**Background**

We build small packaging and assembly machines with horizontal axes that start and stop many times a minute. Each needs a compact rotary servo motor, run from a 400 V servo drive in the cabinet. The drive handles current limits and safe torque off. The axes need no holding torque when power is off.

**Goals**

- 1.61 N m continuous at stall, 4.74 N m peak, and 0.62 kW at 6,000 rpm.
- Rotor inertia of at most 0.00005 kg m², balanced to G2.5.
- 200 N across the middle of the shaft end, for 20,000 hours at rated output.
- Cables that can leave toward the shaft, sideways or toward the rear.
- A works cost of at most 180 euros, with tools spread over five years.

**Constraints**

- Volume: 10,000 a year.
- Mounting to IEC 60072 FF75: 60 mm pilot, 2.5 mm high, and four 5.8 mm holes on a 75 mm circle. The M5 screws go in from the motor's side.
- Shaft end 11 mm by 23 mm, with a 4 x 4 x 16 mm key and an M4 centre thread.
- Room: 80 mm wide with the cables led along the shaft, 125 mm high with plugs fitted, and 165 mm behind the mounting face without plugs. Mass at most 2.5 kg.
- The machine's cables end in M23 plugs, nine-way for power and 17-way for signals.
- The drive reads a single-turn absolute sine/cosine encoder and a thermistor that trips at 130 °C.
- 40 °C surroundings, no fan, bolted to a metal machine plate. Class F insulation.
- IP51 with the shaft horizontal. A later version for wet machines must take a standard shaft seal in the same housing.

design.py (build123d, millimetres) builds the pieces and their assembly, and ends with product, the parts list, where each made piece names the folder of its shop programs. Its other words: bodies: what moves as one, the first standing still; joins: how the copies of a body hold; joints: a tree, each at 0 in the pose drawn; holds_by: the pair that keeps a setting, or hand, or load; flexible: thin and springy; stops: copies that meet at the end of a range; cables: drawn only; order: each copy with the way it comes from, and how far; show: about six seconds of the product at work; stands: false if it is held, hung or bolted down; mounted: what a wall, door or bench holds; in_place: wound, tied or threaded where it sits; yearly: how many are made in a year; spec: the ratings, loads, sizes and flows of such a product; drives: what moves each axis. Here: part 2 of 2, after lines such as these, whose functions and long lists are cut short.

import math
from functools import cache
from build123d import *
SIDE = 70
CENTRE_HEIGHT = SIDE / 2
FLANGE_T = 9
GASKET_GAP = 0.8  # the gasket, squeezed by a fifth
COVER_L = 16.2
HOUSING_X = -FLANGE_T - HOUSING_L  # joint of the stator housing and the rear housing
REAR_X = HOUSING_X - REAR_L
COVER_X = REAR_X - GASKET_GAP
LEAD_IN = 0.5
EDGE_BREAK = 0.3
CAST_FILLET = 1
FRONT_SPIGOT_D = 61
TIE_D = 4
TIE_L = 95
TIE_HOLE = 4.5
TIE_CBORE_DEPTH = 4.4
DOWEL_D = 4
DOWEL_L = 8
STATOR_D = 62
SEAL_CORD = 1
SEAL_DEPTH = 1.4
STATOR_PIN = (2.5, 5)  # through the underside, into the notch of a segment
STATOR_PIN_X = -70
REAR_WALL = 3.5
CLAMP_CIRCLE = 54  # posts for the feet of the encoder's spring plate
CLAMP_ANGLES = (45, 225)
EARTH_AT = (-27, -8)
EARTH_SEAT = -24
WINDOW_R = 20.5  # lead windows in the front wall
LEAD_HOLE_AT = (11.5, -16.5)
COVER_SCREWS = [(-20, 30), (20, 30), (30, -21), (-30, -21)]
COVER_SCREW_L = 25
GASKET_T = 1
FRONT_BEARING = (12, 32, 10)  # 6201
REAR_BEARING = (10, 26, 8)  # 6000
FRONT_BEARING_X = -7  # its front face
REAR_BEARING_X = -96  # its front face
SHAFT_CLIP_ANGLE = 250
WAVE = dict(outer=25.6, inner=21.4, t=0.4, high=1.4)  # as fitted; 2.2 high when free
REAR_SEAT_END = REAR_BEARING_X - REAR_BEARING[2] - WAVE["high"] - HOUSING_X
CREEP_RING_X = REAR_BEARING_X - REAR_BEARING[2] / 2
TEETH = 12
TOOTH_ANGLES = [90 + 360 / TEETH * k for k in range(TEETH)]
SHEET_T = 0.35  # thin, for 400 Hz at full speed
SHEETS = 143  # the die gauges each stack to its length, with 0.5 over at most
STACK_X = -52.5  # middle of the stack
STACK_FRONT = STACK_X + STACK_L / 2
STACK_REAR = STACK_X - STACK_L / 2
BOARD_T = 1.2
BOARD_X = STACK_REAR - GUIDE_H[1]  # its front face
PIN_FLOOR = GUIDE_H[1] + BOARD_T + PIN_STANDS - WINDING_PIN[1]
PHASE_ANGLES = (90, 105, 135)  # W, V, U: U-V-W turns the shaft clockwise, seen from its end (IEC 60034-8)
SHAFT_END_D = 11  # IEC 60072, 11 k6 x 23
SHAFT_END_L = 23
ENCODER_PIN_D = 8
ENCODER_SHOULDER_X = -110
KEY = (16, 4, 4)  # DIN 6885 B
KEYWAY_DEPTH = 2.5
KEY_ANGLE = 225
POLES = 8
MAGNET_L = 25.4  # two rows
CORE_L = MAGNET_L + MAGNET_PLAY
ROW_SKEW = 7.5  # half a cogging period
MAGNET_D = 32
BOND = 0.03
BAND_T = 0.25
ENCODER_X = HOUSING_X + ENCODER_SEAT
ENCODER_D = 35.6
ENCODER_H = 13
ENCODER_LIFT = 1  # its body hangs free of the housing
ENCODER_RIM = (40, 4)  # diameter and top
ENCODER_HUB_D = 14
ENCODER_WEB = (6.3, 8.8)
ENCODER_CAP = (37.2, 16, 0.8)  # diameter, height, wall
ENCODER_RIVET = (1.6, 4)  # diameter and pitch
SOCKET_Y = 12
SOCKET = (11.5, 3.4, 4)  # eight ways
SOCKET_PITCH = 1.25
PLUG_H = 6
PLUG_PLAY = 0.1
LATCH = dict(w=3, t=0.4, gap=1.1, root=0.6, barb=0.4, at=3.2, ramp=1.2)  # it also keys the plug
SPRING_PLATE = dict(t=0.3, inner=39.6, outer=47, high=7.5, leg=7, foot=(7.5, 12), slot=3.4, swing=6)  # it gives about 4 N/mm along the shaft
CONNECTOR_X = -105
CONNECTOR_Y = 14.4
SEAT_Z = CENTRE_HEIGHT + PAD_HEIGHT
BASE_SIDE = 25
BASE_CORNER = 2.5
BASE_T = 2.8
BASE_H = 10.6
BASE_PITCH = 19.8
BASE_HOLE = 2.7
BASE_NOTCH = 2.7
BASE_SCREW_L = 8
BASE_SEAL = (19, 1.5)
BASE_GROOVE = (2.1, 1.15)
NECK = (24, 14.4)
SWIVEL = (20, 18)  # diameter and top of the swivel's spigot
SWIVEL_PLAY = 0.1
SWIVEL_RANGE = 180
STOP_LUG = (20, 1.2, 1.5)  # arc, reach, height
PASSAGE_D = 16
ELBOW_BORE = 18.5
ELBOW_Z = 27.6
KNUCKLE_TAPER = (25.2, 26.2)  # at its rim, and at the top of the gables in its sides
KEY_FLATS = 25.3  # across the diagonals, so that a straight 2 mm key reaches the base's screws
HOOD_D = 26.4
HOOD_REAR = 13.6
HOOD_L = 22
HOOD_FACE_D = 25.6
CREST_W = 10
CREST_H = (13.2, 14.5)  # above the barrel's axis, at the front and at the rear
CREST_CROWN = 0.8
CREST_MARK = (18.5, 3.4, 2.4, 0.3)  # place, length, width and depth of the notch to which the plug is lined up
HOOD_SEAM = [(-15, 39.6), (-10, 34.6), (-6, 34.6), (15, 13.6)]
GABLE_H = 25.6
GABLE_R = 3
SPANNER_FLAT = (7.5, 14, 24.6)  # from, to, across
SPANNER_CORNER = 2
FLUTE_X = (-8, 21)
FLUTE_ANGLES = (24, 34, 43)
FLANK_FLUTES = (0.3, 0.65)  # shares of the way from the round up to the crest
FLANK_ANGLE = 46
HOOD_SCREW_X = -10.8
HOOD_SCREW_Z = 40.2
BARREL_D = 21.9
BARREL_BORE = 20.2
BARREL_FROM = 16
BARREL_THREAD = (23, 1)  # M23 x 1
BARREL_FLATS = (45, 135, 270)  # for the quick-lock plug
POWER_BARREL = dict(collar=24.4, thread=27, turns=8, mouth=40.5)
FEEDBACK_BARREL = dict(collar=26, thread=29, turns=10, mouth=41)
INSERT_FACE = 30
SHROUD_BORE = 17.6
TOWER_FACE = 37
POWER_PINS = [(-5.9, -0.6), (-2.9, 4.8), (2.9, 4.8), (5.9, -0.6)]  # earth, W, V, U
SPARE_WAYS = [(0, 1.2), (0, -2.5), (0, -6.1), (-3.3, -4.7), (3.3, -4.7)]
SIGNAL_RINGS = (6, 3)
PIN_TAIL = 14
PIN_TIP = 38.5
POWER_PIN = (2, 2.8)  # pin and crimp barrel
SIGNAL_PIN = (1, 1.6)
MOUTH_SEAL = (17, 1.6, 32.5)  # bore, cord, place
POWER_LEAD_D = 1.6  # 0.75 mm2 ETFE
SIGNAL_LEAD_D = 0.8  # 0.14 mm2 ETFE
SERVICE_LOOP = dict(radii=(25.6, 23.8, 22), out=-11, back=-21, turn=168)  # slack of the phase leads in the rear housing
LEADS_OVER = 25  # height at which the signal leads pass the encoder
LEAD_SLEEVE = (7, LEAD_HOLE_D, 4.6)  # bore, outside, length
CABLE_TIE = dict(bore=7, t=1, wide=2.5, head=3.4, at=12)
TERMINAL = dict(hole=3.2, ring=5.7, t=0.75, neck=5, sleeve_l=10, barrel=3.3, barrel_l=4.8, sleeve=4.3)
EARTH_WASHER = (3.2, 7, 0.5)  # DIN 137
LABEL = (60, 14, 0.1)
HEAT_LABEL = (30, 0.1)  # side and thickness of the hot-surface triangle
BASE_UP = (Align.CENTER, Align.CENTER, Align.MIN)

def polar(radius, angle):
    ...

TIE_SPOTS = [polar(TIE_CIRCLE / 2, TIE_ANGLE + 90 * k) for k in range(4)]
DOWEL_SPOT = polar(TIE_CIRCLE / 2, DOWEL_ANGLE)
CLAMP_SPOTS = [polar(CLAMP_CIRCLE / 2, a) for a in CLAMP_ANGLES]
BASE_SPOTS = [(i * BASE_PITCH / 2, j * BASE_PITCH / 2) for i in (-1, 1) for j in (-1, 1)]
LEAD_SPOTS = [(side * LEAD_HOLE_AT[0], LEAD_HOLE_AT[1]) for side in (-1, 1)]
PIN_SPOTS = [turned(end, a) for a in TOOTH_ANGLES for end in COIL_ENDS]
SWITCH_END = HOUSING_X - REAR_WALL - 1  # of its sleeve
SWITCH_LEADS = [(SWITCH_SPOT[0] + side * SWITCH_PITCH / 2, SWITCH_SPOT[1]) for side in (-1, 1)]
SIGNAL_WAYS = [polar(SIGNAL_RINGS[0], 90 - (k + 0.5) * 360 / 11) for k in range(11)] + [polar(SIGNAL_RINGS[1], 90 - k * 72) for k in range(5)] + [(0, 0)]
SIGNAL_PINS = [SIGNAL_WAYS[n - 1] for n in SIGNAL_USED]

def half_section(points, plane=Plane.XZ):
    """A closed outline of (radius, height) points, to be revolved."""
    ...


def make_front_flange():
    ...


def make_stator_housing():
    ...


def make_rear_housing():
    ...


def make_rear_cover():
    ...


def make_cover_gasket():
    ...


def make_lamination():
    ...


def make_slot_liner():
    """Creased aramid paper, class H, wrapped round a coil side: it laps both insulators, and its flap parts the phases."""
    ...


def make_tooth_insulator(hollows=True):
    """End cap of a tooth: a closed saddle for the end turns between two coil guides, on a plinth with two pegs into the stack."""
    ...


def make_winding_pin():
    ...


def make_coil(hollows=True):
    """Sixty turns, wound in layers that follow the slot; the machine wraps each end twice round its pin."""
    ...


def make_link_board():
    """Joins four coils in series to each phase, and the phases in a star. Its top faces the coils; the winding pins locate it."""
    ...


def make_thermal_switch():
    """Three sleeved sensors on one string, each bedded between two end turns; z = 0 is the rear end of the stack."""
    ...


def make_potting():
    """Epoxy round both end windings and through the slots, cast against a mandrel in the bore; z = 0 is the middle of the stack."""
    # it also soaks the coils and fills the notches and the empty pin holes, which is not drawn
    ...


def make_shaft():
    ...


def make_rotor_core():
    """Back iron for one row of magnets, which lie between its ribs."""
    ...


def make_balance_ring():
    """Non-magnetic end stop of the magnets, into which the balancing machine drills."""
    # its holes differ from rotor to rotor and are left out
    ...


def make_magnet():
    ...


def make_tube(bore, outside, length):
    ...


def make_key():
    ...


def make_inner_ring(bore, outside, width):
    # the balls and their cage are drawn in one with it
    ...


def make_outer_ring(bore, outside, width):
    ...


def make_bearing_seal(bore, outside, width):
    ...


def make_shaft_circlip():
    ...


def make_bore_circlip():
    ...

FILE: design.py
def make_wave_washer():
    wave = (WAVE["high"] - WAVE["t"]) / 2
    rims = [Edge.make_spline([(*polar(d / 2, a), wave + polar(wave, 3 * a)[0]) for a in range(0, 360, 10)], periodic=True) for d in (WAVE["inner"], WAVE["outer"])]
    with BuildPart() as washer:
        extrude(Face.make_surface_from_curves(*rims), amount=WAVE["t"], dir=(0, 0, 1))
    return washer.part


def make_o_ring(bore, cord):
    with BuildPart() as ring:
        Torus((bore + cord) / 2, cord / 2)
    return ring.part


def make_dowel(d, length):
    with BuildPart() as dowel:
        Cylinder(d / 2, length, align=BASE_UP)
        chamfer(dowel.edges().filter_by(GeomType.CIRCLE), d / 10)
    return dowel.part


def make_cap_screw(d, length):
    """ISO 4762."""
    head, key = {2.5: (4.5, 2), 4: (7, 3)}[d]
    with BuildPart() as screw:
        revolve(half_section([(0, -length), (0.38 * d, -length), (d / 2, 0.12 * d - length), (d / 2, 0), (head / 2, 0), (head / 2, 0.9 * d), (0.45 * head, d), (0, d)]), Axis.Z)
        with BuildSketch(Plane.XY.offset(d)):
            RegularPolygon(key / 2, 6, major_radius=False)
        extrude(amount=-0.55 * d, mode=Mode.SUBTRACT)
    return screw.part


def make_pan_screw(d, length):
    """ISO 7045."""
    head, high = {2: (4, 1.6), 3: (5.6, 2.4)}[d]
    with BuildPart() as screw:
        revolve(half_section([(0, -length), (0.38 * d, -length), (d / 2, 0.12 * d - length), (d / 2, 0), (head / 2, 0), (head / 2, high), (0, high)]), Axis.Z)
        fillet(screw.edges().group_by(Axis.Z)[-1], high / 2)
        for turn in (0, 90):
            extrude(half_section([(-d / 2, high), (-d / 6, high / 3), (d / 6, high / 3), (d / 2, high)], Plane.XZ.rotated((0, 0, turn))), d / 9, both=True, mode=Mode.SUBTRACT)
    return screw.part


def make_earth_terminal():
    t = TERMINAL
    with BuildPart() as terminal:
        with BuildSketch():
            Circle(t["ring"] / 2)
            Rectangle(t["neck"] - 0.2, 0.85 * t["barrel"], align=(Align.MIN, Align.CENTER))
            Circle(t["hole"] / 2, mode=Mode.SUBTRACT)
        extrude(amount=t["t"])
        with BuildSketch(Plane.YZ.offset(t["neck"] - 0.8)):
            with Locations((0, t["barrel"] / 2)):
                Circle(t["barrel"] / 2)
                Circle(t["barrel"] / 2 - t["t"], mode=Mode.SUBTRACT)
        extrude(amount=t["barrel_l"])
    return terminal.part


def make_terminal_sleeve():
    t = TERMINAL
    with BuildPart() as sleeve:
        with BuildSketch(Plane.YZ.offset(t["neck"])):
            with Locations((0, t["barrel"] / 2)):
                Circle(t["sleeve"] / 2)
                Circle(t["barrel"] / 2 + BOND, mode=Mode.SUBTRACT)
        extrude(amount=t["sleeve_l"])
    return sleeve.part


def make_cable_tie():
    tie = CABLE_TIE
    with BuildPart() as strap:
        with BuildSketch():
            Circle(tie["bore"] / 2 + tie["t"])
            with Locations((tie["bore"] / 2, 0)):
                RectangleRounded(tie["head"], tie["head"], LEAD_IN, align=(Align.MIN, Align.CENTER))
            Circle(tie["bore"] / 2, mode=Mode.SUBTRACT)
        extrude(amount=tie["wide"])
    return strap.part


def make_label():
    with BuildPart() as label:
        with BuildSketch():
            RectangleRounded(*LABEL[:2], CAST_FILLET)
        extrude(amount=LABEL[2])
    return label.part


def make_heat_label():
    """Hot-surface warning triangle, point up."""
    # its print is not drawn
    with BuildPart() as label:
        with BuildSketch() as triangle:
            Polygon(*[polar(HEAT_LABEL[0] / math.sqrt(3), a) for a in (90, 210, 330)], align=None)
            fillet(triangle.vertices(), CAST_FILLET)
        extrude(amount=HEAT_LABEL[1])
    return label.part


# ======================================================================== encoder
LATCH_FACE = (SOCKET[1] - PLUG_PLAY) / 2 + LATCH["gap"] + LATCH["t"]
PLATE_SEAT = SPRING_PLATE["inner"] / 2 - SPRING_PLATE["t"]  # the two flats on the encoder's rim


def encoder_rivets(reach):
    with BuildPart() as rivets:
        with BuildSketch(Plane.XZ):
            with Locations(*[(side * ENCODER_RIVET[1] / 2, (ENCODER_LIFT + ENCODER_RIM[1]) / 2) for side in (-1, 1)]):
                Circle(ENCODER_RIVET[0] / 2)
        extrude(amount=reach, both=True)
        Box(ENCODER_D, 2 * PLATE_SEAT, 2 * ENCODER_H, mode=Mode.SUBTRACT)
    return rivets.part


def make_encoder_body():
    """It rides on its own bearings on the hub, and touches nothing but its spring plate."""
    bore = ENCODER_HUB_D / 2 + BOND
    with BuildPart() as body:
        revolve(half_section([(bore, ENCODER_LIFT), (ENCODER_RIM[0] / 2, ENCODER_LIFT), (ENCODER_RIM[0] / 2, ENCODER_RIM[1]), (ENCODER_D / 2, ENCODER_RIM[1]),
                              (ENCODER_D / 2, ENCODER_H), (bore, ENCODER_H)]), Axis.Z)
        with Locations(Rot(0, 0, -CLAMP_ANGLES[0])):
            Box(2 * ENCODER_D, 2 * PLATE_SEAT, 2 * ENCODER_H, mode=Mode.INTERSECT)
            add(encoder_rivets(PLATE_SEAT + 2 * SPRING_PLATE["t"]))
        with Locations((0, SOCKET_Y, ENCODER_H - SOCKET[2])):
            Box(*SOCKET, align=BASE_UP, mode=Mode.SUBTRACT)
            Box(LATCH["w"] + PLUG_PLAY, LATCH_FACE + PLUG_PLAY / 2, SOCKET[2], align=(Align.CENTER, Align.MIN, Align.MIN), mode=Mode.SUBTRACT)
            Box(LATCH["w"] + PLUG_PLAY, LATCH_FACE + LATCH["barb"] + PLUG_PLAY, LATCH["at"] + PLUG_PLAY, align=(Align.CENTER, Align.MIN, Align.MIN), mode=Mode.SUBTRACT)
    return body.part


def make_encoder_rotor():
    """Its hub is clamped against the shaft's shoulder by the centre screw."""
    start, bore, hub = ENCODER_X - ENCODER_SHOULDER_X, ENCODER_PIN_D / 2, ENCODER_HUB_D / 2
    with BuildPart() as rotor:
        revolve(half_section([(bore, start), (hub, start), (hub, ENCODER_H), (bore, ENCODER_H), (bore, ENCODER_WEB[1]), (TIE_HOLE / 2, ENCODER_WEB[1]),
                              (TIE_HOLE / 2, ENCODER_WEB[0]), (bore, ENCODER_WEB[0])]), Axis.Z)
    return rotor.part


def make_encoder_cap():
    d, high, wall = ENCODER_CAP
    start = ENCODER_RIM[1] + wall
    with BuildPart() as cap:
        revolve(half_section([(ENCODER_D / 2, start), (d / 2, start), (d / 2, high), (0, high), (0, high - wall), (ENCODER_D / 2 - wall, high - wall),
                              (ENCODER_D / 2 - wall, ENCODER_H), (ENCODER_D / 2, ENCODER_H)]), Axis.Z)
        fillet(cap.edges().group_by(Axis.Z)[-1], wall)
        with Locations((0, SOCKET_Y, high)):
            Box(SOCKET[0] + 2 * wall, 2 * (LATCH_FACE + wall), 4 * wall, mode=Mode.SUBTRACT)
    return cap.part


def make_harness_plug():
    with BuildPart() as plug:
        Box(SOCKET[0] - PLUG_PLAY, SOCKET[1] - PLUG_PLAY, PLUG_H, align=BASE_UP)
        back, catch = LATCH_FACE - LATCH["t"], LATCH["at"]
        extrude(half_section([(0, 0), (LATCH_FACE, 0), (LATCH_FACE, catch - LATCH["ramp"]), (LATCH_FACE + LATCH["barb"], catch), (LATCH_FACE, catch), (LATCH_FACE, PLUG_H),
                              (back, PLUG_H), (back, LATCH["root"]), (0, LATCH["root"])], Plane.YZ), LATCH["w"] / 2, both=True)
        with Locations((0, 0, PLUG_H)):
            with GridLocations(SOCKET_PITCH, 0, 8, 1):
                Hole(SIGNAL_LEAD_D / 2 + BOND, PLUG_H / 3)
    return plug.part


def make_encoder_spring_plate():
    """Stator coupling: a thin ring on two pairs of legs, one to the encoder and one to the housing. It is stiff only against turning."""
    # its bends are drawn sharp
    p = SPRING_PLATE
    t, foot_leg = p["t"], p["outer"] / 2 - p["t"]
    with BuildPart() as plate:
        with BuildSketch(Plane.XY.offset(p["high"])):
            Circle(p["outer"] / 2)
            Rectangle(p["outer"], p["leg"])
            with BuildSketch(mode=Mode.SUBTRACT):
                Circle(p["inner"] / 2)
                Rectangle(p["outer"], 2 * PLATE_SEAT, mode=Mode.INTERSECT)
        extrude(amount=t)
        with BuildSketch(Plane.XY.offset(p["high"])):
            with GridLocations(0, 2 * PLATE_SEAT + t, 1, 2):
                Rectangle(p["leg"], t)
        extrude(amount=ENCODER_LIFT - p["high"])
        add(encoder_rivets(p["outer"]), mode=Mode.SUBTRACT)
        with BuildSketch():
            with GridLocations(2 * foot_leg + t, 0, 2, 1):
                Rectangle(t, p["leg"])
        extrude(amount=p["high"])
        with BuildSketch():  # slotted feet, for setting the commutation angle
            with PolarLocations(foot_leg, 2):
                RectangleRounded(*p["foot"], CAST_FILLET, align=(Align.MIN, Align.CENTER))
            for a in (0, 180):
                SlotArc(Edge.make_circle(CLAMP_CIRCLE / 2, start_angle=a - p["swing"], end_angle=a + p["swing"]), p["slot"], mode=Mode.SUBTRACT)
        extrude(amount=t)
    return plate.part


# ======================================================================== connectors
MOUTH_PLANE = Plane((0, 0, ELBOW_Z), x_dir=(0, 1, 0), z_dir=(1, 0, 0))


def swivel_sector(start, arc, play):
    """The stop lug on the base's spigot, or the track in which it runs."""
    inner, outer = SWIVEL[0] / 2 - 1, SWIVEL[0] / 2 + STOP_LUG[1] + play
    with BuildPart() as sector:
        revolve(half_section([(inner, NECK[1]), (outer, NECK[1]), (outer, NECK[1] + STOP_LUG[2] + play), (inner, NECK[1] + STOP_LUG[2] + play)], Plane.XZ.rotated((0, 0, start))), Axis.Z, arc)
    return sector.part


def make_connector_base():
    with BuildPart() as base:
        with BuildSketch():
            RectangleRounded(BASE_SIDE, BASE_SIDE, BASE_CORNER)
        extrude(amount=BASE_H)
        fillet(base.edges().group_by(Axis.Z)[-1], LEAD_IN)
        Cylinder(NECK[0] / 2, NECK[1], align=BASE_UP)
        with BuildSketch(Plane.XY.offset(BASE_T)):
            with GridLocations(BASE_PITCH + 2 * BASE_NOTCH, BASE_PITCH + 2 * BASE_NOTCH, 2, 2):
                RectangleRounded(4 * BASE_NOTCH, 4 * BASE_NOTCH, BASE_NOTCH - LEAD_IN)
        extrude(amount=NECK[1], mode=Mode.SUBTRACT)
        Cylinder((SWIVEL[0] - SWIVEL_PLAY) / 2, SWIVEL[1], align=BASE_UP)
        add(swivel_sector(-STOP_LUG[0] / 2, STOP_LUG[0], 0))
        Hole(PASSAGE_D / 2)
        add(make_tube(BASE_SEAL[0] - EDGE_BREAK, BASE_SEAL[0] - EDGE_BREAK + 2 * BASE_GROOVE[0], BASE_GROOVE[1]), mode=Mode.SUBTRACT)
        with Locations(*BASE_SPOTS):
            Hole(BASE_HOLE / 2)
    return base.part


FLANK = polar(HOOD_D / 2, FLANK_ANGLE)


def crest_height(x):
    return CREST_H[0] + (CREST_H[1] - CREST_H[0]) * (HOOD_L - x) / (HOOD_L + HOOD_REAR)


def flank_point(x, share):
    """On the hood's sloping flank, a share of the way from its round up to the edge of its crest."""
    return FLANK[0] + share * (CREST_W / 2 - FLANK[0]), FLANK[1] + share * (crest_height(x) - CREST_CROWN - FLANK[1])


def key_flats(angles):
    """What is taken off the elbow over the base's screws."""
    with BuildPart() as flats:
        with Locations(*[Location((*polar(KEY_FLATS / 2, a), 0), (0, 0, a)) for a in angles]):
            Box(CREST_W, HOOD_D / 2, 2 * ELBOW_Z, align=(Align.MIN, Align.CENTER, Align.MIN))
    return flats.part


@cache
def elbow_tools():
    """The hood's outer form, all that lies below the seam between hood and knuckle, and the passage for the leads."""
    with BuildPart() as form:
        for x in (HOOD_L, -HOOD_REAR):
            edge = flank_point(x, 1)
            with BuildSketch(MOUTH_PLANE.offset(x)):
                with BuildLine():
                    ThreePointArc((-FLANK[0], FLANK[1]), (0, -HOOD_D / 2), FLANK)
                    Line(FLANK, edge)
                    ThreePointArc(edge, (0, crest_height(x)), (-edge[0], edge[1]))
                    Line((-edge[0], edge[1]), (-FLANK[0], FLANK[1]))
                make_face()
        loft(ruled=True)
    with BuildPart() as below:
        extrude(half_section([(HOOD_SEAM[0][0], 0), (HOOD_SEAM[-1][0], 0), *HOOD_SEAM[::-1]]), HOOD_D, both=True)
    with BuildPart() as passage:
        Cylinder(SWIVEL[0] / 2, ELBOW_Z, align=BASE_UP)
        with Locations(MOUTH_PLANE):
            Cylinder(ELBOW_BORE / 2, HOOD_L, align=BASE_UP)
        with Locations((0, 0, ELBOW_Z)):
            Sphere(PASSAGE_D / 2 + 1.5, rotation=(0, 0, 180))
        with Locations((HOOD_SCREW_X, 0, HOOD_SCREW_Z)):
            Cylinder(1, 8, align=(Align.CENTER, Align.CENTER, Align.MAX))
            Cylinder(2.3, 3, align=BASE_UP)
    return form.part, below.part, passage.part


def make_connector_knuckle():
    _, below, passage = elbow_tools()
    with BuildPart() as knuckle:
        with Locations((0, 0, NECK[1])):
            Cylinder(HOOD_D / 2, HOOD_D, align=BASE_UP)
        with BuildSketch(Plane.XZ) as gable:
            Polygon((-HOOD_REAR - 1, NECK[1]), (HOOD_REAR + 1, NECK[1]), (0, GABLE_H), align=None)
            fillet(gable.vertices().sort_by(Axis.Y)[-1], GABLE_R)
        extrude(amount=HOOD_D, both=True, mode=Mode.SUBTRACT)
        with Locations((0, 0, NECK[1])):
            Cone(KNUCKLE_TAPER[0] / 2, KNUCKLE_TAPER[1] / 2, GABLE_H - NECK[1], align=BASE_UP)
        add(key_flats((45, 135, 225, 315)), mode=Mode.SUBTRACT)
        add(below, mode=Mode.INTERSECT)
        add(passage, mode=Mode.SUBTRACT)
        add(swivel_sector(-STOP_LUG[0] / 2, SWIVEL_RANGE + STOP_LUG[0], SWIVEL_PLAY), mode=Mode.SUBTRACT)
    return knuckle.part


def make_connector_hood():
    form, below, passage = elbow_tools()
    with BuildPart() as hood:
        with BuildSketch():
            Circle(HOOD_REAR)
            Rectangle(HOOD_L, 2 * HOOD_REAR, align=(Align.MIN, Align.CENTER))
        extrude(amount=2 * ELBOW_Z)
        add(form, mode=Mode.INTERSECT)
        add(below, mode=Mode.SUBTRACT)
        add(passage, mode=Mode.SUBTRACT)
        with Locations(MOUTH_PLANE.offset(BARREL_FROM)):
            Cylinder(BARREL_D / 2, HOOD_L, align=BASE_UP, mode=Mode.SUBTRACT)
        add(key_flats((135, 225)), mode=Mode.SUBTRACT)
        for side in (-1, 1):
            with BuildSketch(Plane.XZ.offset(side * SPANNER_FLAT[2] / 2)):
                with Locations((SPANNER_FLAT[0], ELBOW_Z)):
                    RectangleRounded(SPANNER_FLAT[1] - SPANNER_FLAT[0], CREST_W, SPANNER_CORNER, align=(Align.MIN, Align.CENTER))
            extrude(amount=side * CREST_W, mode=Mode.SUBTRACT)
            for share in FLANK_FLUTES:
                for x in FLUTE_X:
                    y, z = flank_point(x, share)
                    with BuildSketch(MOUTH_PLANE.offset(x)):
                        with Locations((side * y, z + EDGE_BREAK)):
                            Circle(LEAD_IN)
                loft(ruled=True, mode=Mode.SUBTRACT)
        with BuildSketch(MOUTH_PLANE.offset(FLUTE_X[0] / 2)):
            with Locations(*[polar(HOOD_D / 2 + EDGE_BREAK, a) for flute in FLUTE_ANGLES for a in (flute, 180 - flute)]):
                Circle(LEAD_IN)
        extrude(amount=FLUTE_X[1] - FLUTE_X[0] / 2, mode=Mode.SUBTRACT)
        with Locations((CREST_MARK[0], 0, ELBOW_Z + crest_height(CREST_MARK[0]) - CREST_MARK[3])):
            Box(*CREST_MARK[1:3], CREST_W, align=BASE_UP, mode=Mode.SUBTRACT)
    return hood.part


def make_connector_barrel(collar, thread, turns, mouth):
    """The plug's M23 x 1 thread, broken by three flats; built along its own z."""
    plain, crest, pitch = BARREL_D / 2, BARREL_THREAD[0] / 2, BARREL_THREAD[1]
    ridges = [point for k in range(turns) for point in ((plain, thread + k * pitch), (crest, thread + (k + 0.4) * pitch), (crest, thread + (k + 0.55) * pitch), (plain, thread + (k + 0.95) * pitch))]
    with BuildPart() as barrel:
        revolve(half_section([
            (BARREL_BORE / 2, BARREL_FROM), (plain, BARREL_FROM), (plain, HOOD_L), (HOOD_FACE_D / 2, HOOD_L), (HOOD_FACE_D / 2, HOOD_L + EDGE_BREAK), (plain, HOOD_L + EDGE_BREAK),
            (plain, collar - pitch / 2), (crest, collar - pitch / 3), (crest, collar + pitch / 3), (plain, collar + pitch / 2), *ridges,
            (plain, mouth - EDGE_BREAK), (plain - EDGE_BREAK, mouth), (BARREL_BORE / 2, mouth)]), Axis.Z)
        with BuildSketch(Plane.XY.offset(collar + pitch)):
            with Locations(*[Location((*polar(plain + BOND, a), 0), (0, 0, a)) for a in BARREL_FLATS]):
                Rectangle(pitch, CREST_W, align=(Align.MIN, Align.CENTER))
        extrude(amount=mouth - collar, mode=Mode.SUBTRACT)
    return barrel.part


def make_power_insert():
    mouth = POWER_BARREL["mouth"] - EDGE_BREAK
    with BuildPart() as insert:
        with BuildSketch(Plane.XY.offset(BARREL_FROM)):
            Circle(BARREL_BORE / 2)
        extrude(amount=mouth - BARREL_FROM)
        with BuildSketch(Plane.XY.offset(INSERT_FACE)):
            Circle(SHROUD_BORE / 2)
            with PolarLocations(SHROUD_BORE / 2, 5, 90):  # coding keys
                Rectangle(1.4, 3, mode=Mode.SUBTRACT)
        extrude(amount=mouth - INSERT_FACE, mode=Mode.SUBTRACT)
        with BuildSketch(Plane.XY.offset(INSERT_FACE)):
            with Locations(*SPARE_WAYS):
                Circle(1.7)
            with Locations(*[Location((*SPARE_WAYS[0], 0), (0, 0, a)) for a in (-42, 18, 90, 162, 222)]):  # creepage walls between the pins
                Rectangle(SHROUD_BORE / 2 + 0.6, 0.6, align=(Align.MIN, Align.CENTER))
            Circle(BARREL_BORE / 2 - LEAD_IN, mode=Mode.INTERSECT)
        extrude(amount=TOWER_FACE - INSERT_FACE)
        with Locations(*SPARE_WAYS):
            Hole(SIGNAL_PIN[1] / 2)
        with Locations(*POWER_PINS):
            Hole(POWER_PIN[1] / 2)
    return insert.part


def make_feedback_insert():
    with BuildPart() as insert:
        with BuildSketch(Plane.XY.offset(BARREL_FROM)):
            Circle(BARREL_BORE / 2)
        extrude(amount=INSERT_FACE - BARREL_FROM - 1)
        with BuildSketch(Plane.XY.offset(INSERT_FACE - 1)):
            Circle(SIGNAL_RINGS[0])
            with Locations(*SIGNAL_WAYS[:11]):
                Circle(1.9)
        extrude(amount=1)
        with Locations(*SIGNAL_WAYS):
            Hole(SIGNAL_PIN[1] / 2)
    return insert.part


def make_contact(pin, barrel):
    with BuildPart() as contact:
        revolve(half_section([(0, PIN_TAIL + 1.5), (pin * 0.45, PIN_TAIL + 1.5), (pin * 0.45, PIN_TAIL), (barrel / 2, PIN_TAIL), (barrel / 2, INSERT_FACE),
                              (pin / 2, INSERT_FACE), (pin / 2, PIN_TIP), (0, PIN_TIP)]), Axis.Z)
        fillet(contact.edges().group_by(Axis.Z)[-1], 0.4 * pin)
    return contact.part


# ======================================================================== places
def on_axis(x, turn=0, spot=(0, 0)):
    """At x along the motor, the piece's z toward the shaft end."""
    return Plane((x, spot[0], CENTRE_HEIGHT + spot[1]), x_dir=(0, 1, 0), z_dir=(1, 0, 0)).location * Rot(0, 0, turn)


def rearward(x, turn=0, spot=(0, 0)):
    """The same, with the piece's z toward the rear; its x points the same way."""
    return on_axis(x, turn, spot) * Rot(180, 0, 0)


def on_seat(side):
    return Pos(CONNECTOR_X, side * CONNECTOR_Y, SEAT_Z)


def in_mouth(side, spot=(0, 0), depth=0):
    return on_seat(side) * MOUTH_PLANE.location * Pos(*spot, depth)


POWER, FEEDBACK = -1, 1
FRONT_BEARING_REAR = FRONT_BEARING_X - FRONT_BEARING[2]
REAR_BEARING_REAR = REAR_BEARING_X - REAR_BEARING[2]
ROW_ANGLES = (KEY_ANGLE + ROW_SKEW / 2, KEY_ANGLE - ROW_SKEW / 2)
CORE_PLACES = list(zip((STACK_X, STACK_X - CORE_L), ROW_ANGLES))
MAGNET_PLACES = [(x, turn + 360 / POLES * k) for x, turn in zip((STACK_X, STACK_X - MAGNET_L), ROW_ANGLES) for k in range(POLES)]
EARTH_X = HOUSING_X + EARTH_SEAT

if __name__ == "__main__":
    lamination, liner, insulator, coil = make_lamination(), make_slot_liner(), make_tooth_insulator(), make_coil()
    core, magnet, balance_ring, dowel, winding_pin = make_rotor_core(), make_magnet(), make_balance_ring(), make_dowel(DOWEL_D, DOWEL_L), make_winding_pin()
    base, knuckle, hood, hood_screw = make_connector_base(), make_connector_knuckle(), make_connector_hood(), make_pan_screw(2, 8)
    power_pin, signal_pin, base_seal = make_contact(*POWER_PIN), make_contact(*SIGNAL_PIN), make_o_ring(*BASE_SEAL)
    tie_bolt, base_screw, cover_screw, clamp_screw = make_cap_screw(TIE_D, TIE_L), make_cap_screw(2.5, BASE_SCREW_L), make_pan_screw(3, COVER_SCREW_L), make_pan_screw(3, 6)
    front_seal, rear_seal = make_bearing_seal(*FRONT_BEARING), make_bearing_seal(*REAR_BEARING)
    sleeve, tie = make_tube(*LEAD_SLEEVE), make_cable_tie()
    assembly = Compound(children=[
        on_axis(0) * make_front_flange(),  # Front flange-1
        on_axis(HOUSING_X) * make_stator_housing(),  # Stator housing-1
        on_axis(HOUSING_X) * make_rear_housing(),  # Rear housing-1
        on_axis(COVER_X - (GASKET_T - GASKET_GAP) / 2) * make_cover_gasket(),  # Cover gasket-1
        on_axis(COVER_X) * make_rear_cover(),  # Rear cover-1
        on_axis(-FLANGE_T - SEAL_DEPTH / 2) * make_o_ring(FRONT_SPIGOT_D, SEAL_CORD),  # Front O-ring-1
        on_axis(HOUSING_X + SEAL_DEPTH / 2) * make_o_ring(STATOR_D, SEAL_CORD),  # Rear O-ring-1
        *[on_axis(x - DOWEL_L / 2, spot=DOWEL_SPOT) * dowel for x in (-FLANGE_T, HOUSING_X)],  # Dowel
        Pos(STATOR_PIN_X, 0, CENTRE_HEIGHT - SIDE / 2) * make_dowel(*STATOR_PIN),  # Stator pin-1
        *[on_axis(-TIE_CBORE_DEPTH, spot=spot) * tie_bolt for spot in TIE_SPOTS],  # Tie bolt
        *[rearward(COVER_X - COVER_L, spot=spot) * cover_screw for spot in COVER_SCREWS],  # Cover screw
        Plane(((HOUSING_X - FLANGE_T) / 2, SIDE / 2, CENTRE_HEIGHT), x_dir=(-1, 0, 0), z_dir=(0, 1, 0)).location * make_label(),  # Rating label-1
        rearward(COVER_X - COVER_L, 180) * make_heat_label(),  # Heat label-1
        *[lamination.moved(on_axis(STACK_REAR + k * SHEET_T, a)) for a in TOOTH_ANGLES for k in range(SHEETS)],  # Lamination
        *[place * insulator for a in TOOTH_ANGLES for place in (on_axis(STACK_FRONT, a), rearward(STACK_REAR, a))],  # Tooth insulator
        *[place * liner for a in TOOTH_ANGLES for place in (on_axis(STACK_X, a), rearward(STACK_X, a))],  # Slot liner
        *[on_axis(STACK_X, a) * coil for a in TOOTH_ANGLES],  # Coil
        *[rearward(STACK_REAR - PIN_FLOOR, spot=spot) * winding_pin for spot in PIN_SPOTS],  # Winding pin
        on_axis(BOARD_X - BOARD_T) * make_link_board(),  # Link board-1
        on_axis(STACK_REAR) * make_thermal_switch(),  # Thermal switch-1
        on_axis(STACK_X) * make_potting(),  # Potting-1
        on_axis(0, KEY_ANGLE) * make_shaft(),  # Shaft-1
        on_axis(0, KEY_ANGLE) * Location((SHAFT_END_D / 2 - KEYWAY_DEPTH, 0, SHAFT_END_L - KEY[0] / 2), (0, 90, 0)) * make_key(),  # Key-1
        *[on_axis(*place) * core for place in CORE_PLACES],  # Rotor core
        *[place * balance_ring for place in (on_axis(STACK_X + CORE_L), rearward(STACK_X - CORE_L))],  # Balance ring
        *[on_axis(*place) * magnet for place in MAGNET_PLACES],  # Magnet

        on_axis(STACK_X - MAGNET_L) * make_tube(MAGNET_D, MAGNET_D + 2 * BAND_T, 2 * MAGNET_L),  # Magnet band-1
        on_axis(FRONT_BEARING_REAR) * make_inner_ring(*FRONT_BEARING),  # Front bearing inner ring-1
        on_axis(FRONT_BEARING_REAR) * make_outer_ring(*FRONT_BEARING),  # Front bearing outer ring-1
        *[place * front_seal for place in (on_axis(FRONT_BEARING_REAR), rearward(FRONT_BEARING_X))],  # Front bearing seal
        on_axis(FRONT_BEARING_X, SHAFT_CLIP_ANGLE) * make_shaft_circlip(),  # Shaft circlip-1
        rearward(FRONT_BEARING_REAR) * make_bore_circlip(),  # Bore circlip-1
        on_axis(REAR_BEARING_REAR) * make_inner_ring(*REAR_BEARING),  # Rear bearing inner ring-1
        on_axis(REAR_BEARING_REAR) * make_outer_ring(*REAR_BEARING),  # Rear bearing outer ring-1
        *[place * rear_seal for place in (on_axis(REAR_BEARING_REAR), rearward(REAR_BEARING_X))],  # Rear bearing seal
        on_axis(HOUSING_X + REAR_SEAT_END) * make_wave_washer(),  # Wave washer-1
        on_axis(CREEP_RING_X) * make_o_ring(REAR_BEARING[1], SEAL_CORD),  # Bearing O-ring-1
        rearward(ENCODER_X, 180) * make_encoder_body(),  # Encoder body-1
        rearward(ENCODER_X, 180) * make_encoder_rotor(),  # Encoder rotor-1
        rearward(ENCODER_X, 180) * make_encoder_cap(),  # Encoder cap-1
        rearward(ENCODER_X - ENCODER_WEB[1]) * make_cap_screw(4, 10),  # Encoder screw-1
        rearward(ENCODER_X - ENCODER_H + SOCKET[2], 180, (0, SOCKET_Y)) * make_harness_plug(),  # Harness plug-1
        rearward(ENCODER_X, CLAMP_ANGLES[0]) * make_encoder_spring_plate(),  # Encoder spring plate-1
        *[rearward(ENCODER_X - SPRING_PLATE["t"], spot=spot) * clamp_screw for spot in CLAMP_SPOTS],  # Clamp screw
        rearward(EARTH_X, 90, EARTH_AT) * make_earth_terminal(),  # Earth terminal-1
        rearward(EARTH_X, 90, EARTH_AT) * make_terminal_sleeve(),  # Earth terminal sleeve-1
        rearward(EARTH_X - TERMINAL["t"], spot=EARTH_AT) * make_tube(*EARTH_WASHER),  # Earth washer-1
        rearward(EARTH_X - TERMINAL["t"] - EARTH_WASHER[2], spot=EARTH_AT) * make_pan_screw(3, 6),  # Earth screw-1
        *[Pos(HOUSING_X + z, x, SEAT_Z - LEAD_SLEEVE[2]) * sleeve for x, z in LEAD_SPOTS],  # Lead sleeve
        *[on_seat(side) * Pos(0, 0, CABLE_TIE["at"]) * tie for side in (POWER, FEEDBACK)],  # Cable tie
        *[on_seat(side) * Pos(0, 0, BASE_GROOVE[1] / 2) * base_seal for side in (POWER, FEEDBACK)],  # Connector O-ring
        *[on_seat(side) * Pos(*spot, BASE_T) * base_screw for side in (POWER, FEEDBACK) for spot in BASE_SPOTS],  # Connector screw
        on_seat(POWER) * base,  # Power base-1
        on_seat(POWER) * knuckle,  # Power knuckle-1
        on_seat(POWER) * hood,  # Power hood-1
        on_seat(POWER) * Pos(HOOD_SCREW_X, 0, HOOD_SCREW_Z) * hood_screw,  # Power hood screw-1
        in_mouth(POWER) * make_connector_barrel(**POWER_BARREL),  # Power barrel-1
        in_mouth(POWER) * make_power_insert(),  # Power insert-1
        *[in_mouth(POWER, spot) * power_pin for spot in POWER_PINS],  # Power pin
        on_seat(FEEDBACK) * Rot(0, 0, SWIVEL_RANGE) * base,  # Feedback base-1
        on_seat(FEEDBACK) * knuckle,  # Feedback knuckle-1
        on_seat(FEEDBACK) * hood,  # Feedback hood-1
        on_seat(FEEDBACK) * Pos(HOOD_SCREW_X, 0, HOOD_SCREW_Z) * hood_screw,  # Feedback hood screw-1
        in_mouth(FEEDBACK) * make_connector_barrel(**FEEDBACK_BARREL),  # Feedback barrel-1
        in_mouth(FEEDBACK) * make_feedback_insert(),  # Feedback insert-1
        in_mouth(FEEDBACK, depth=MOUTH_SEAL[2]) * make_o_ring(*MOUTH_SEAL[:2]),  # Feedback seal-1
        *[in_mouth(FEEDBACK, spot) * signal_pin for spot in SIGNAL_PINS],  # Signal pin
    ])


# ======================================================================== leads
def in_motor(x, spot, way):
    return ["frame", [x, spot[0], CENTRE_HEIGHT + spot[1]], way]


def up_to_pin(side, pin):
    """From the hole in the rear housing up through the swivel and round the elbow into a pin's crimp; the leads keep their lanes."""
    elbow, lane = ("power elbow", "feedback elbow")[side > 0], (-0.45 * pin[1], 0.45 * pin[0])
    x, y = HOUSING_X + LEAD_HOLE_AT[1] + lane[0], side * LEAD_HOLE_AT[0] + lane[1]
    return [["frame", [x, y, SEAT_Z - 5], UP], ["frame", [x, y, SEAT_Z - 1], UP],
            ["frame", [CONNECTOR_X + lane[0], side * CONNECTOR_Y + lane[1], SEAT_Z + CABLE_TIE["at"]], UP],
            [elbow, [CONNECTOR_X + lane[0], side * CONNECTOR_Y + lane[1], SEAT_Z + SWIVEL[1] - 1], UP],
            [elbow, [CONNECTOR_X + PIN_TAIL - 3, side * CONNECTOR_Y + pin[0], SEAT_Z + ELBOW_Z + pin[1]], FORE],
            [elbow, [CONNECTOR_X + PIN_TAIL + 1, side * CONNECTOR_Y + pin[0], SEAT_Z + ELBOW_Z + pin[1]], FORE]]


def round_hub(x, radius, angle, sense):
    return in_motor(x, polar(radius, angle), [0, *polar(1, angle + sense * 90)])


def phase_lead(angle, radius, pin, colour):
    """With a loop beside the bearing hub, so that its contact can be drawn out of the open hood, crimped and latched."""
    out, back, turn = HOUSING_X + SERVICE_LOOP["out"], HOUSING_X + SERVICE_LOOP["back"], SERVICE_LOOP["turn"]
    pad, half_turn = polar(WINDOW_R, angle), math.degrees((out - back) / 2 / radius)
    return {"d": POWER_LEAD_D, "finish": f"{colour} plastic", "through": [
        in_motor(BOARD_X - BOARD_T, pad, AFT), in_motor(HOUSING_X - REAR_WALL, pad, AFT), round_hub(out, radius, angle + 22, 1), round_hub(out, radius, turn, 1),
        in_motor((out + back) / 2, polar(radius, turn + half_turn), AFT), round_hub(back, radius, turn, -1), round_hub(back, radius, turn - 20, -1), *up_to_pin(POWER, pin)]}


def earth_lead():
    x = EARTH_X - TERMINAL["barrel"] / 2
    return {"d": POWER_LEAD_D, "finish": "green plastic", "through": [
        in_motor(x, (EARTH_AT[0], EARTH_AT[1] + TERMINAL["neck"] + 2), UP), in_motor(x, (EARTH_AT[0], 10), UP),
        in_motor(x + 6, (-21, 21), [0.5, 1, 0.2]), *up_to_pin(POWER, POWER_PINS[0])]}


def encoder_lead(way, pin, colour):
    """From the plug, in a loop under the cover and forward over the encoder."""
    y, plug = (way - 3.5) * SOCKET_PITCH, ENCODER_X - ENCODER_H + SOCKET[2] - PLUG_H
    return {"d": SIGNAL_LEAD_D, "finish": f"{colour} plastic", "through": [
        in_motor(plug + 1, (y, SOCKET_Y), AFT), in_motor(plug - 2, (y, SOCKET_Y), AFT), in_motor(plug - 7, (y + 2, (SOCKET_Y + LEADS_OVER) / 2), [0, 0.3, 1]),
        in_motor(plug - 1, (y + 5, LEADS_OVER), [1, 0.4, 0]), in_motor(ENCODER_X - 4, (y + 7, LEADS_OVER), [1, 0.2, 0]), *up_to_pin(FEEDBACK, pin)]}


def switch_lead(spot, pin):
    """With its loop under the cover, beside those of the encoder."""
    y, loop = spot[0], REAR_X - 2
    return {"d": SIGNAL_LEAD_D, "finish": "white plastic", "through": [
        in_motor(SWITCH_END, spot, AFT), in_motor(ENCODER_X - 4, (y + 2, LEADS_OVER - 1.5), AFT), in_motor(loop, (y + 2, LEADS_OVER - 1.5), AFT),
        in_motor(loop - 3, (y + 4, LEADS_OVER + 0.5), [0, 1, 1]), in_motor(loop, (y + 6, LEADS_OVER + 2.5), FORE), in_motor(ENCODER_X - 3, (y + 5, LEADS_OVER + 1.5), FORE),
        *up_to_pin(FEEDBACK, pin)]}


# ======================================================================== product
UP, FORE, AFT = [0, 0, 1], [1, 0, 0], [-1, 0, 0]
BLACK = "#1c1d22 paint"
POWER_PLUG = "M23 power connector, angled, rotatable with friction swivel, 9-way, 630 V 20 A"
FEEDBACK_PLUG = "M23 signal connector, angled, rotatable with friction swivel, 17-way, 125 V 3.6 A"
ENCODER = "sine/cosine motor feedback encoder, single-turn absolute, 128 periods, 7 to 12 V, with own bearings and spring plate"
RING_TERMINAL = "crimp ring terminal M3, red, 0.5-1.5 mm2"


def copies(piece, count, first=1):
    return [f"{piece}-{k}" for k in range(first, first + count)]


def put(names, way, travel):
    return {"put": [names] if isinstance(names, str) else names, "from": way, "travel": travel}


def radial(angle):
    return [0, *polar(1, angle)]


def connector_pieces(name, bought, insert):
    zinc = {"bought": bought, "material": "zinc", "finish": BLACK}
    return {f"{name} base": {**zinc, "grams": 19}, f"{name} knuckle": {**zinc, "grams": 14}, f"{name} hood": {**zinc, "grams": 27},
            f"{name} hood screw": {"bought": bought, "material": "steel", "finish": BLACK, "grams": 0.3},
            f"{name} barrel": {**zinc, "finish": "nickel", "grams": 10},
            f"{name} insert": {"bought": bought, "material": "PBT", "finish": insert, "grams": 6}}


def bearing_pieces(name, bought, grams):
    steel = {"bought": bought, "material": "bearing steel 100Cr6", "finish": "bright steel"}
    return {f"{name} bearing inner ring": {**steel, "grams": 0.46 * grams}, f"{name} bearing outer ring": {**steel, "grams": 0.5 * grams},
            f"{name} bearing seal": {"bought": bought, "material": "rubber FKM", "finish": "#8c3522 rubber", "grams": 0.02 * grams}}


def bearing(name):
    return [f"{name} bearing inner ring-1", f"{name} bearing outer ring-1", *copies(f"{name} bearing seal", 2)]


def elbow(name):
    return [f"{name} {part}-1" for part in ("knuckle", "hood", "hood screw", "barrel", "insert")]


def stack(tooth):
    return copies("Lamination", SHEETS, tooth * SHEETS + 1)


def winding_pins(tooth):
    return copies("Winding pin", 2, 2 * tooth + 1)


def segment_steps(tooth):
    angle = TOOTH_ANGLES[tooth]
    return {"group": f"segment {tooth + 1}", "steps": [
        *[put(sheet, FORE, 5) for sheet in stack(tooth)],  # the die does this, one sheet a stroke, and drops the finished stack
        put(f"Tooth insulator-{2 * tooth + 1}", FORE, 10), put(f"Tooth insulator-{2 * tooth + 2}", AFT, 10), put(winding_pins(tooth), AFT, 10),
        # The winding machine cuts each liner off the roll and creases it into the slot; its flap stands open until the coil is on
        put(f"Slot liner-{2 * tooth + 1}", radial(angle + 90), 10), put(f"Slot liner-{2 * tooth + 2}", radial(angle - 90), 10),
        {"put": [f"Coil-{tooth + 1}"], "in_place": "wound"}]}


POWER_ELBOW = elbow("Power") + copies("Power pin", len(POWER_PINS))
FEEDBACK_ELBOW = elbow("Feedback") + ["Feedback seal-1"] + copies("Signal pin", len(SIGNAL_PINS))
MAGNETS = copies("Magnet", len(MAGNET_PLACES))

product = {
    "name": "Brushless servo motor, 70 mm flange, 1.61 N m",
    "yearly": 10000,
    "pieces": {
        "Front flange": {"folder": "front_flange", "material": "aluminium A380", "finish": BLACK, "inside": "aluminium"},
        "Stator housing": {"folder": "stator_housing", "material": "aluminium 6063-T6", "finish": BLACK, "inside": "aluminium"},
        "Rear housing": {"folder": "rear_housing", "material": "aluminium A380", "finish": BLACK, "inside": "aluminium"},
        "Rear cover": {"folder": "rear_cover", "material": "aluminium A380", "finish": BLACK, "inside": "aluminium"},
        "Cover gasket": {"folder": "cover_gasket", "material": "rubber NBR", "finish": "black rubber"},
        "Lamination": {"folder": "lamination", "material": "electrical steel M270-35A", "finish": "steel"},
        "Tooth insulator": {"folder": "tooth_insulator", "material": "PBT-GF30 V0", "finish": "#e8e0c8 plastic"},
        "Link board": {"folder": "link_board", "material": "FR4", "finish": "green plastic"},
        "Shaft": {"folder": "shaft", "material": "alloy steel 42CrMo4", "finish": "bright steel"},
        "Rotor core": {"folder": "rotor_core", "material": "sintered steel", "finish": "steel"},
        "Balance ring": {"folder": "balance_ring", "material": "sintered bronze", "finish": "bronze"},
        "Slot liner": {"bought": "self-adhesive aramid paper tape 54 x 0.25, class H, by the roll", "material": "aramid paper", "finish": "#efe6c8 plastic", "grams": 0.3},
        "Winding pin": {"bought": "terminal pin 1 x 7 with knurled foot, tinned brass", "material": "brass, tinned", "finish": "tin", "grams": 0.05},
        "Coil": {"bought": "enamelled copper winding wire 0.56 mm, class 200, 60 turns", "material": "copper", "finish": "copper", "grams": 17.5},
        "Potting": {"bought": "epoxy potting resin, class F", "material": "epoxy resin", "finish": "#7a4a22 plastic", "grams": 38},
        "Thermal switch": {"bought": "triple PTC thermal switch DIN 44082, 130 C, 30 V, double sleeved for reinforced insulation to 690 V", "material": "polyester and aramid sleeves", "finish": "#3a62a8 plastic", "grams": 0.8},
        "Magnet": {"bought": "NdFeB arc magnet N38SH, R16 x R13 x 25.4", "material": "neodymium", "finish": "nickel", "grams": 5.1},
        "Magnet band": {"bought": "glass fibre banding tape with epoxy resin", "material": "glass fibre", "finish": "#c9c48a plastic", "grams": 2.4},
        "Key": {"bought": "square-ended parallel key DIN6885 B 4 x 4 x 16, steel C45", "material": "steel C45", "finish": "bright steel", "grams": 2},
        **bearing_pieces("Front", "sealed ball bearing 6201-2RS C3, 12 x 32 x 10, polyurea ester grease for 160 C", 37),
        **bearing_pieces("Rear", "sealed ball bearing 6000-2RS C3, 10 x 26 x 8, polyurea ester grease for 160 C", 19),
        "Shaft circlip": {"bought": "shaft circlip DIN 471 12 x 1, groove 11.5 x 1.1", "material": "spring steel", "finish": "blackened spring steel", "grams": 0.5, "flexible": True},
        "Bore circlip": {"bought": "bore circlip DIN 472 32 x 1.2, groove 33.7 x 1.3", "material": "spring steel", "finish": "blackened spring steel", "grams": 2.3, "flexible": True},
        "Wave washer": {"bought": "wave spring washer for bearing 6000, 25.6 x 21.4 x 0.4, 2.2 high when free, 40 N at 1.6", "material": "spring steel", "finish": "bright steel", "grams": 0.4, "flexible": True},
        "Encoder body": {"bought": ENCODER, "material": "PPS", "finish": "dark grey plastic", "grams": 24},
        "Encoder rotor": {"bought": ENCODER, "material": "stainless steel", "finish": "bright steel", "grams": 11},
        "Encoder cap": {"bought": ENCODER, "material": "PPS", "finish": "#2d5fa8 plastic", "grams": 3},
        "Encoder spring plate": {"bought": ENCODER, "material": "stainless spring steel 301", "finish": "bright steel", "grams": 2, "flexible": True},
        "Harness plug": {"bought": "crimp plug, 8-way, 1.25 mm pitch, keyed, with latch", "material": "PA66", "finish": "white plastic", "grams": 0.3},
        "Earth terminal": {"bought": RING_TERMINAL, "material": "copper, tinned", "finish": "tin", "grams": 0.4},
        "Earth terminal sleeve": {"bought": RING_TERMINAL, "material": "nylon", "finish": "red plastic", "grams": 0.1},
        "Lead sleeve": {"bought": "silicone tube 9 x 7, cut as a bush for the leads", "material": "silicone", "finish": "#a8442c rubber", "grams": 0.1},
        "Cable tie": {"bought": "cable tie 2.5 x 100, heat-stabilised nylon, 80 N", "material": "PA66", "finish": "black plastic", "grams": 0.1},
        "Rating label": {"bought": "self-adhesive polyester rating label 60 x 14", "material": "PET", "finish": "#b9bcc0 plastic", "grams": 0.1},
        "Heat label": {"bought": "self-adhesive polyester warning label, hot surface, ISO 7010 W017, 30 mm triangle", "material": "PET", "finish": "#f2c200 plastic", "grams": 0.1},
        **connector_pieces("Power", POWER_PLUG, "#5a1c22 plastic"),
        **connector_pieces("Feedback", FEEDBACK_PLUG, "#ece8dc plastic"),
        "Power pin": {"bought": POWER_PLUG, "material": "brass, gold plated", "finish": "gold", "grams": 1},
        "Signal pin": {"bought": FEEDBACK_PLUG, "material": "brass, gold plated", "finish": "gold", "grams": 0.3},
        "Feedback seal": {"bought": FEEDBACK_PLUG, "material": "rubber FKM", "finish": "#5b8f55 rubber", "grams": 0.2},
        "Front O-ring": {"bought": "ORING 61x1"},
        "Rear O-ring": {"bought": "ORING 62x1"},
        "Connector O-ring": {"bought": "ORING 19x1.5"},
        "Bearing O-ring": {"bought": "ORING 26x1"},
        "Dowel": {"bought": "ISO2338 4x8"},
        "Stator pin": {"bought": "dowel pin 2.5 m6 x 5, stainless", "material": "stainless steel", "finish": "bright steel", "grams": 0.2},
        "Tie bolt": {"bought": "ISO4762 M4x95", "finish": "zinc steel"},
        "Cover screw": {"bought": "ISO7045 M3x25", "finish": "blackened steel"},
        "Connector screw": {"bought": "ISO4762 M2.5x8", "finish": "blackened steel"},
        "Encoder screw": {"bought": "ISO4762 M4x10"},
        "Clamp screw": {"bought": "ISO7045 M3x6"},
        "Earth screw": {"bought": "ISO7045 M3x6"},
        "Earth washer": {"bought": "DIN137 M3"},
    },
    "bodies": {
        "frame": ["Stator housing-1"],
        "rotor": ["Shaft-1", "Key-1", *copies("Rotor core", 2), *copies("Balance ring", 2), *MAGNETS, "Magnet band-1", "Front bearing inner ring-1", "Rear bearing inner ring-1",
                  "Shaft circlip-1", "Encoder rotor-1", "Encoder screw-1"],
        "power elbow": POWER_ELBOW,
        "feedback elbow": FEEDBACK_ELBOW,
    },
    "joins": [
        # The die presses each sheet's pegs into the pits of the next; the resin bonds the wound stator into one.
        # The heated housing is also shrunk onto the closed ring of segments, which the stator pin keys; only the resin's bond to it is listed
        *[[a, b, "press"] for tooth in range(TEETH) for a, b in zip(stack(tooth), stack(tooth)[1:])],
        *[[name, "Potting-1", "glue"] for name in [*copies("Coil", TEETH), *copies("Tooth insulator", 2 * TEETH), "Link board-1", "Thermal switch-1", "Stator housing-1"]],
        *[[stack(tooth)[end], "Potting-1", "glue"] for tooth in range(TEETH) for end in (0, -1)],
        *[[f"Slot liner-{k + 1}", f"Tooth insulator-{k + 1}", "glue"] for k in range(2 * TEETH)],  # by its adhesive back, which holds it for winding
        *[[pin, name, join] for tooth in range(TEETH) for pin in winding_pins(tooth)
          for name, join in ((f"Tooth insulator-{2 * tooth + 2}", "press"), (f"Coil-{tooth + 1}", "solder"), ("Link board-1", "solder"))],
        *[[name, "Shaft-1", "press"] for name in [*copies("Rotor core", 2), *copies("Balance ring", 2), "Front bearing inner ring-1", "Rear bearing inner ring-1", "Key-1"]],
        ["Front bearing outer ring-1", "Front flange-1", "glue"],  # retaining compound for 175 C, against creep and end float
        *[[name, f"Rotor core-{k // POLES + 1}", "glue"] for k, name in enumerate(MAGNETS)],
        *[[name, "Magnet band-1", "glue"] for name in MAGNETS],
        *[[name, "Stator housing-1", "press"] for name in [*copies("Dowel", 2), "Stator pin-1"]],
        ["Harness plug-1", "Encoder body-1", "snap"],
        ["Encoder screw-1", "Shaft-1", "glue"],  # thread-locking compound; the standing screws, all but the earth screw, have it too
        *[[name, "Rear housing-1", "glue"] for name in copies("Lead sleeve", 2)],  # bedded in RTV silicone
        ["Rating label-1", "Stator housing-1", "glue"],
        ["Heat label-1", "Rear cover-1", "glue"],
    ],
    "joints": [
        {"name": "shaft", "type": "hinge", "on": "frame", "moves": "rotor", "at": [FRONT_BEARING_X - FRONT_BEARING[2] / 2, 0, CENTRE_HEIGHT], "axis": FORE},
        {"name": "power swivel", "type": "hinge", "on": "frame", "moves": "power elbow", "at": [CONNECTOR_X, -CONNECTOR_Y, SEAT_Z + NECK[1]], "axis": UP,
         "range": [-SWIVEL_RANGE, 0], "holds_by": ["Power base-1", "Power knuckle-1"]},
        {"name": "feedback swivel", "type": "hinge", "on": "frame", "moves": "feedback elbow", "at": [CONNECTOR_X, CONNECTOR_Y, SEAT_Z + NECK[1]], "axis": UP,
         "range": [0, SWIVEL_RANGE], "holds_by": ["Feedback base-1", "Feedback knuckle-1"]},
    ],
    "stops": [{"joint": f"{name.lower()} swivel", "at": at, "between": [f"{name} knuckle-1", f"{name} base-1"]}
              for name, side in (("Power", POWER), ("Feedback", FEEDBACK)) for at in (0, side * SWIVEL_RANGE)],
    # 240 turns a phase and 0.41 mWb a pole give 0.49 N m an ampere (crest), and 250 V between lines at 6000 rpm.
    "drives": [{"joint": "shaft", "by": ["Coil-1", "Magnet-1"], "rated": 1.61, "peak": 4.74, "speed": 6000 * 360 / 60, "brake": False}],
    # Rails, all from the servo drive in its cabinet, which also holds the overload limit, the emergency stop and the safe torque off:
    #   motor: 3 x 400 V PWM, 3.3 A crest at stall and 11.3 A peak; power pins A, B, C (20 A), 0.75 mm2 leads, link board, coils in star
    #   earth: power pin D, 0.75 mm2 lead, ring terminal on its own screw in the rear housing
    #   encoder: 9 V, 60 mA on feedback pins 11 and 12; sine on 1 and 2, cosine on 3 and 4, RS-485 data on 5 and 6; eight leads to its plug
    #   thermal switch: the drive's 5 V, 1 mA thermistor input on feedback pins 13 and 14; with any phase at 130 C it passes 4 kilohms, and the drive cuts
    #   the motor, 25 K under the winding's class F; short overloads are ended by the drive's own current limit
    "cables": [
        *[phase_lead(*lead) for lead in zip(PHASE_ANGLES, SERVICE_LOOP["radii"], POWER_PINS[1:], ("blue", "black", "brown"))],
        earth_lead(),
        *[encoder_lead(way, SIGNAL_WAYS[pin - 1], colour) for way, (pin, colour) in enumerate(
            ((11, "red"), (12, "blue"), (6, "green"), (1, "white"), (5, "grey"), (2, "brown"), (4, "black"), (3, "pink")))],
        *[switch_lead(spot, SIGNAL_WAYS[pin - 1]) for spot, pin in zip(SWITCH_LEADS, (14, 13))],
    ],
    "order": [
        *[segment_steps(tooth) for tooth in range(TEETH)],
        {"group": "stator", "steps": [*[put(f"@segment {tooth + 1}", AFT, 70) for tooth in range(TEETH)], put("Thermal switch-1", AFT, 15), put("Link board-1", AFT, 15)]},
        {"group": "rotor", "steps": [  # the press's fixture clocks each core by its ribs
            {"put": ["Shaft-1"]}, put("Balance ring-1", AFT, 100), put("Rotor core-1", AFT, 95), put("Rotor core-2", AFT, 70), put("Balance ring-2", AFT, 45),
            *[put(name, radial(place[1]), 10) for name, place in zip(MAGNETS, MAGNET_PLACES)],
            {"put": ["Magnet band-1"], "in_place": "wound"},  # then it is spun on its journals with a half key, and both rings are drilled to grade G2.5
            put(bearing("Rear"), AFT, 25)]},
        {"group": "drive end", "steps": [
            {"put": ["Front flange-1"]}, put(bearing("Front"), AFT, 20),
            put("Bore circlip-1", AFT, 10), put("Front O-ring-1", AFT, 15), put("@rotor", AFT, 50), put("Shaft circlip-1", FORE, 35)]},
        {"group": "rear end", "steps": [{"put": ["Rear housing-1"]}, put("Wave washer-1", FORE, 25), put("Bearing O-ring-1", FORE, 15), put("Rear O-ring-1", FORE, 10)]},
        {"put": ["Stator housing-1"]}, put("Stator pin-1", [0, 0, -1], 10),
        put("@stator", AFT, 75),  # into the housing at 150 C, its lowest notch over the pin
        {"put": ["Potting-1"], "in_place": "poured"},
        put("Dowel-1", FORE, 10), put("Dowel-2", AFT, 10),
        put("@rear end", AFT, 20),
        put("@drive end", FORE, 115),
        put(copies("Tie bolt", 4), FORE, 105),
        put(["Earth terminal-1", "Earth terminal sleeve-1"], AFT, 15), put("Earth washer-1", AFT, 15), put("Earth screw-1", AFT, 20),
        put(copies("Lead sleeve", 2), UP, 10), {"put": copies("Cable tie", 2), "in_place": "tied"}, put(copies("Connector O-ring", 2), UP, 10),
        *[put([f"{name} base-1", f"{name} knuckle-1"], UP, 20) for name in ("Power", "Feedback")],
        *[{"put": [name], "path": [[0, 0, BASE_SCREW_L + EDGE_BREAK], [math.copysign(BASE_SIDE / 2, spot[0]), 0, 0]]} for name, spot in zip(copies("Connector screw", 8), 2 * BASE_SPOTS)],
        put(POWER_ELBOW[1:], UP, 30), put(FEEDBACK_ELBOW[1:], UP, 30),  # the pins are first crimped on their leads and latched in the insert
        put(["Encoder body-1", "Encoder rotor-1", "Encoder spring plate-1"], AFT, 25), put("Encoder screw-1", AFT, 20),
        put(copies("Clamp screw", len(CLAMP_SPOTS)), AFT, 25),  # tightened once the encoder is turned to the magnets' angle
        put("Encoder cap-1", AFT, 20), put("Harness plug-1", AFT, 15),
        put("Cover gasket-1", AFT, 15), put("Rear cover-1", AFT, 20), put(copies("Cover screw", 4), AFT, 30),
        put("Key-1", radial(KEY_ANGLE), 10), put("Rating label-1", [0, 1, 0], 10), put("Heat label-1", AFT, 10),
    ],
    "show": [
        {"move": {"power swivel": -SWIVEL_RANGE, "feedback swivel": SWIVEL_RANGE}, "seconds": 1.2},
        {"move": {"shaft": 90}, "seconds": 0.5}, {"move": {"shaft": 180}, "seconds": 0.5}, {"move": {"shaft": -180}, "seconds": 0.8},
        {"move": {"shaft": 1080}, "seconds": 2, "steady": True},
        {"move": {"power swivel": 0, "feedback swivel": 0}, "seconds": 1.2},
    ],
    "stands": False,
    "mounted": ["Front flange-1"],
    "spec": {"size": [165.4, SIDE, 111.8], "grams": 2000, "volts": 400, "watts": 620, "ip": 51, "mates": [["Front flange-1", "PCD 75"]],
             "loads": [{"joint": "shaft", "newton_metres": 4.74}, {"on": "Shaft-1", "newtons": 200, "way": [0, 0, -1], "at": [SHAFT_END_L / 2, 0, CENTRE_HEIGHT]}]},
}
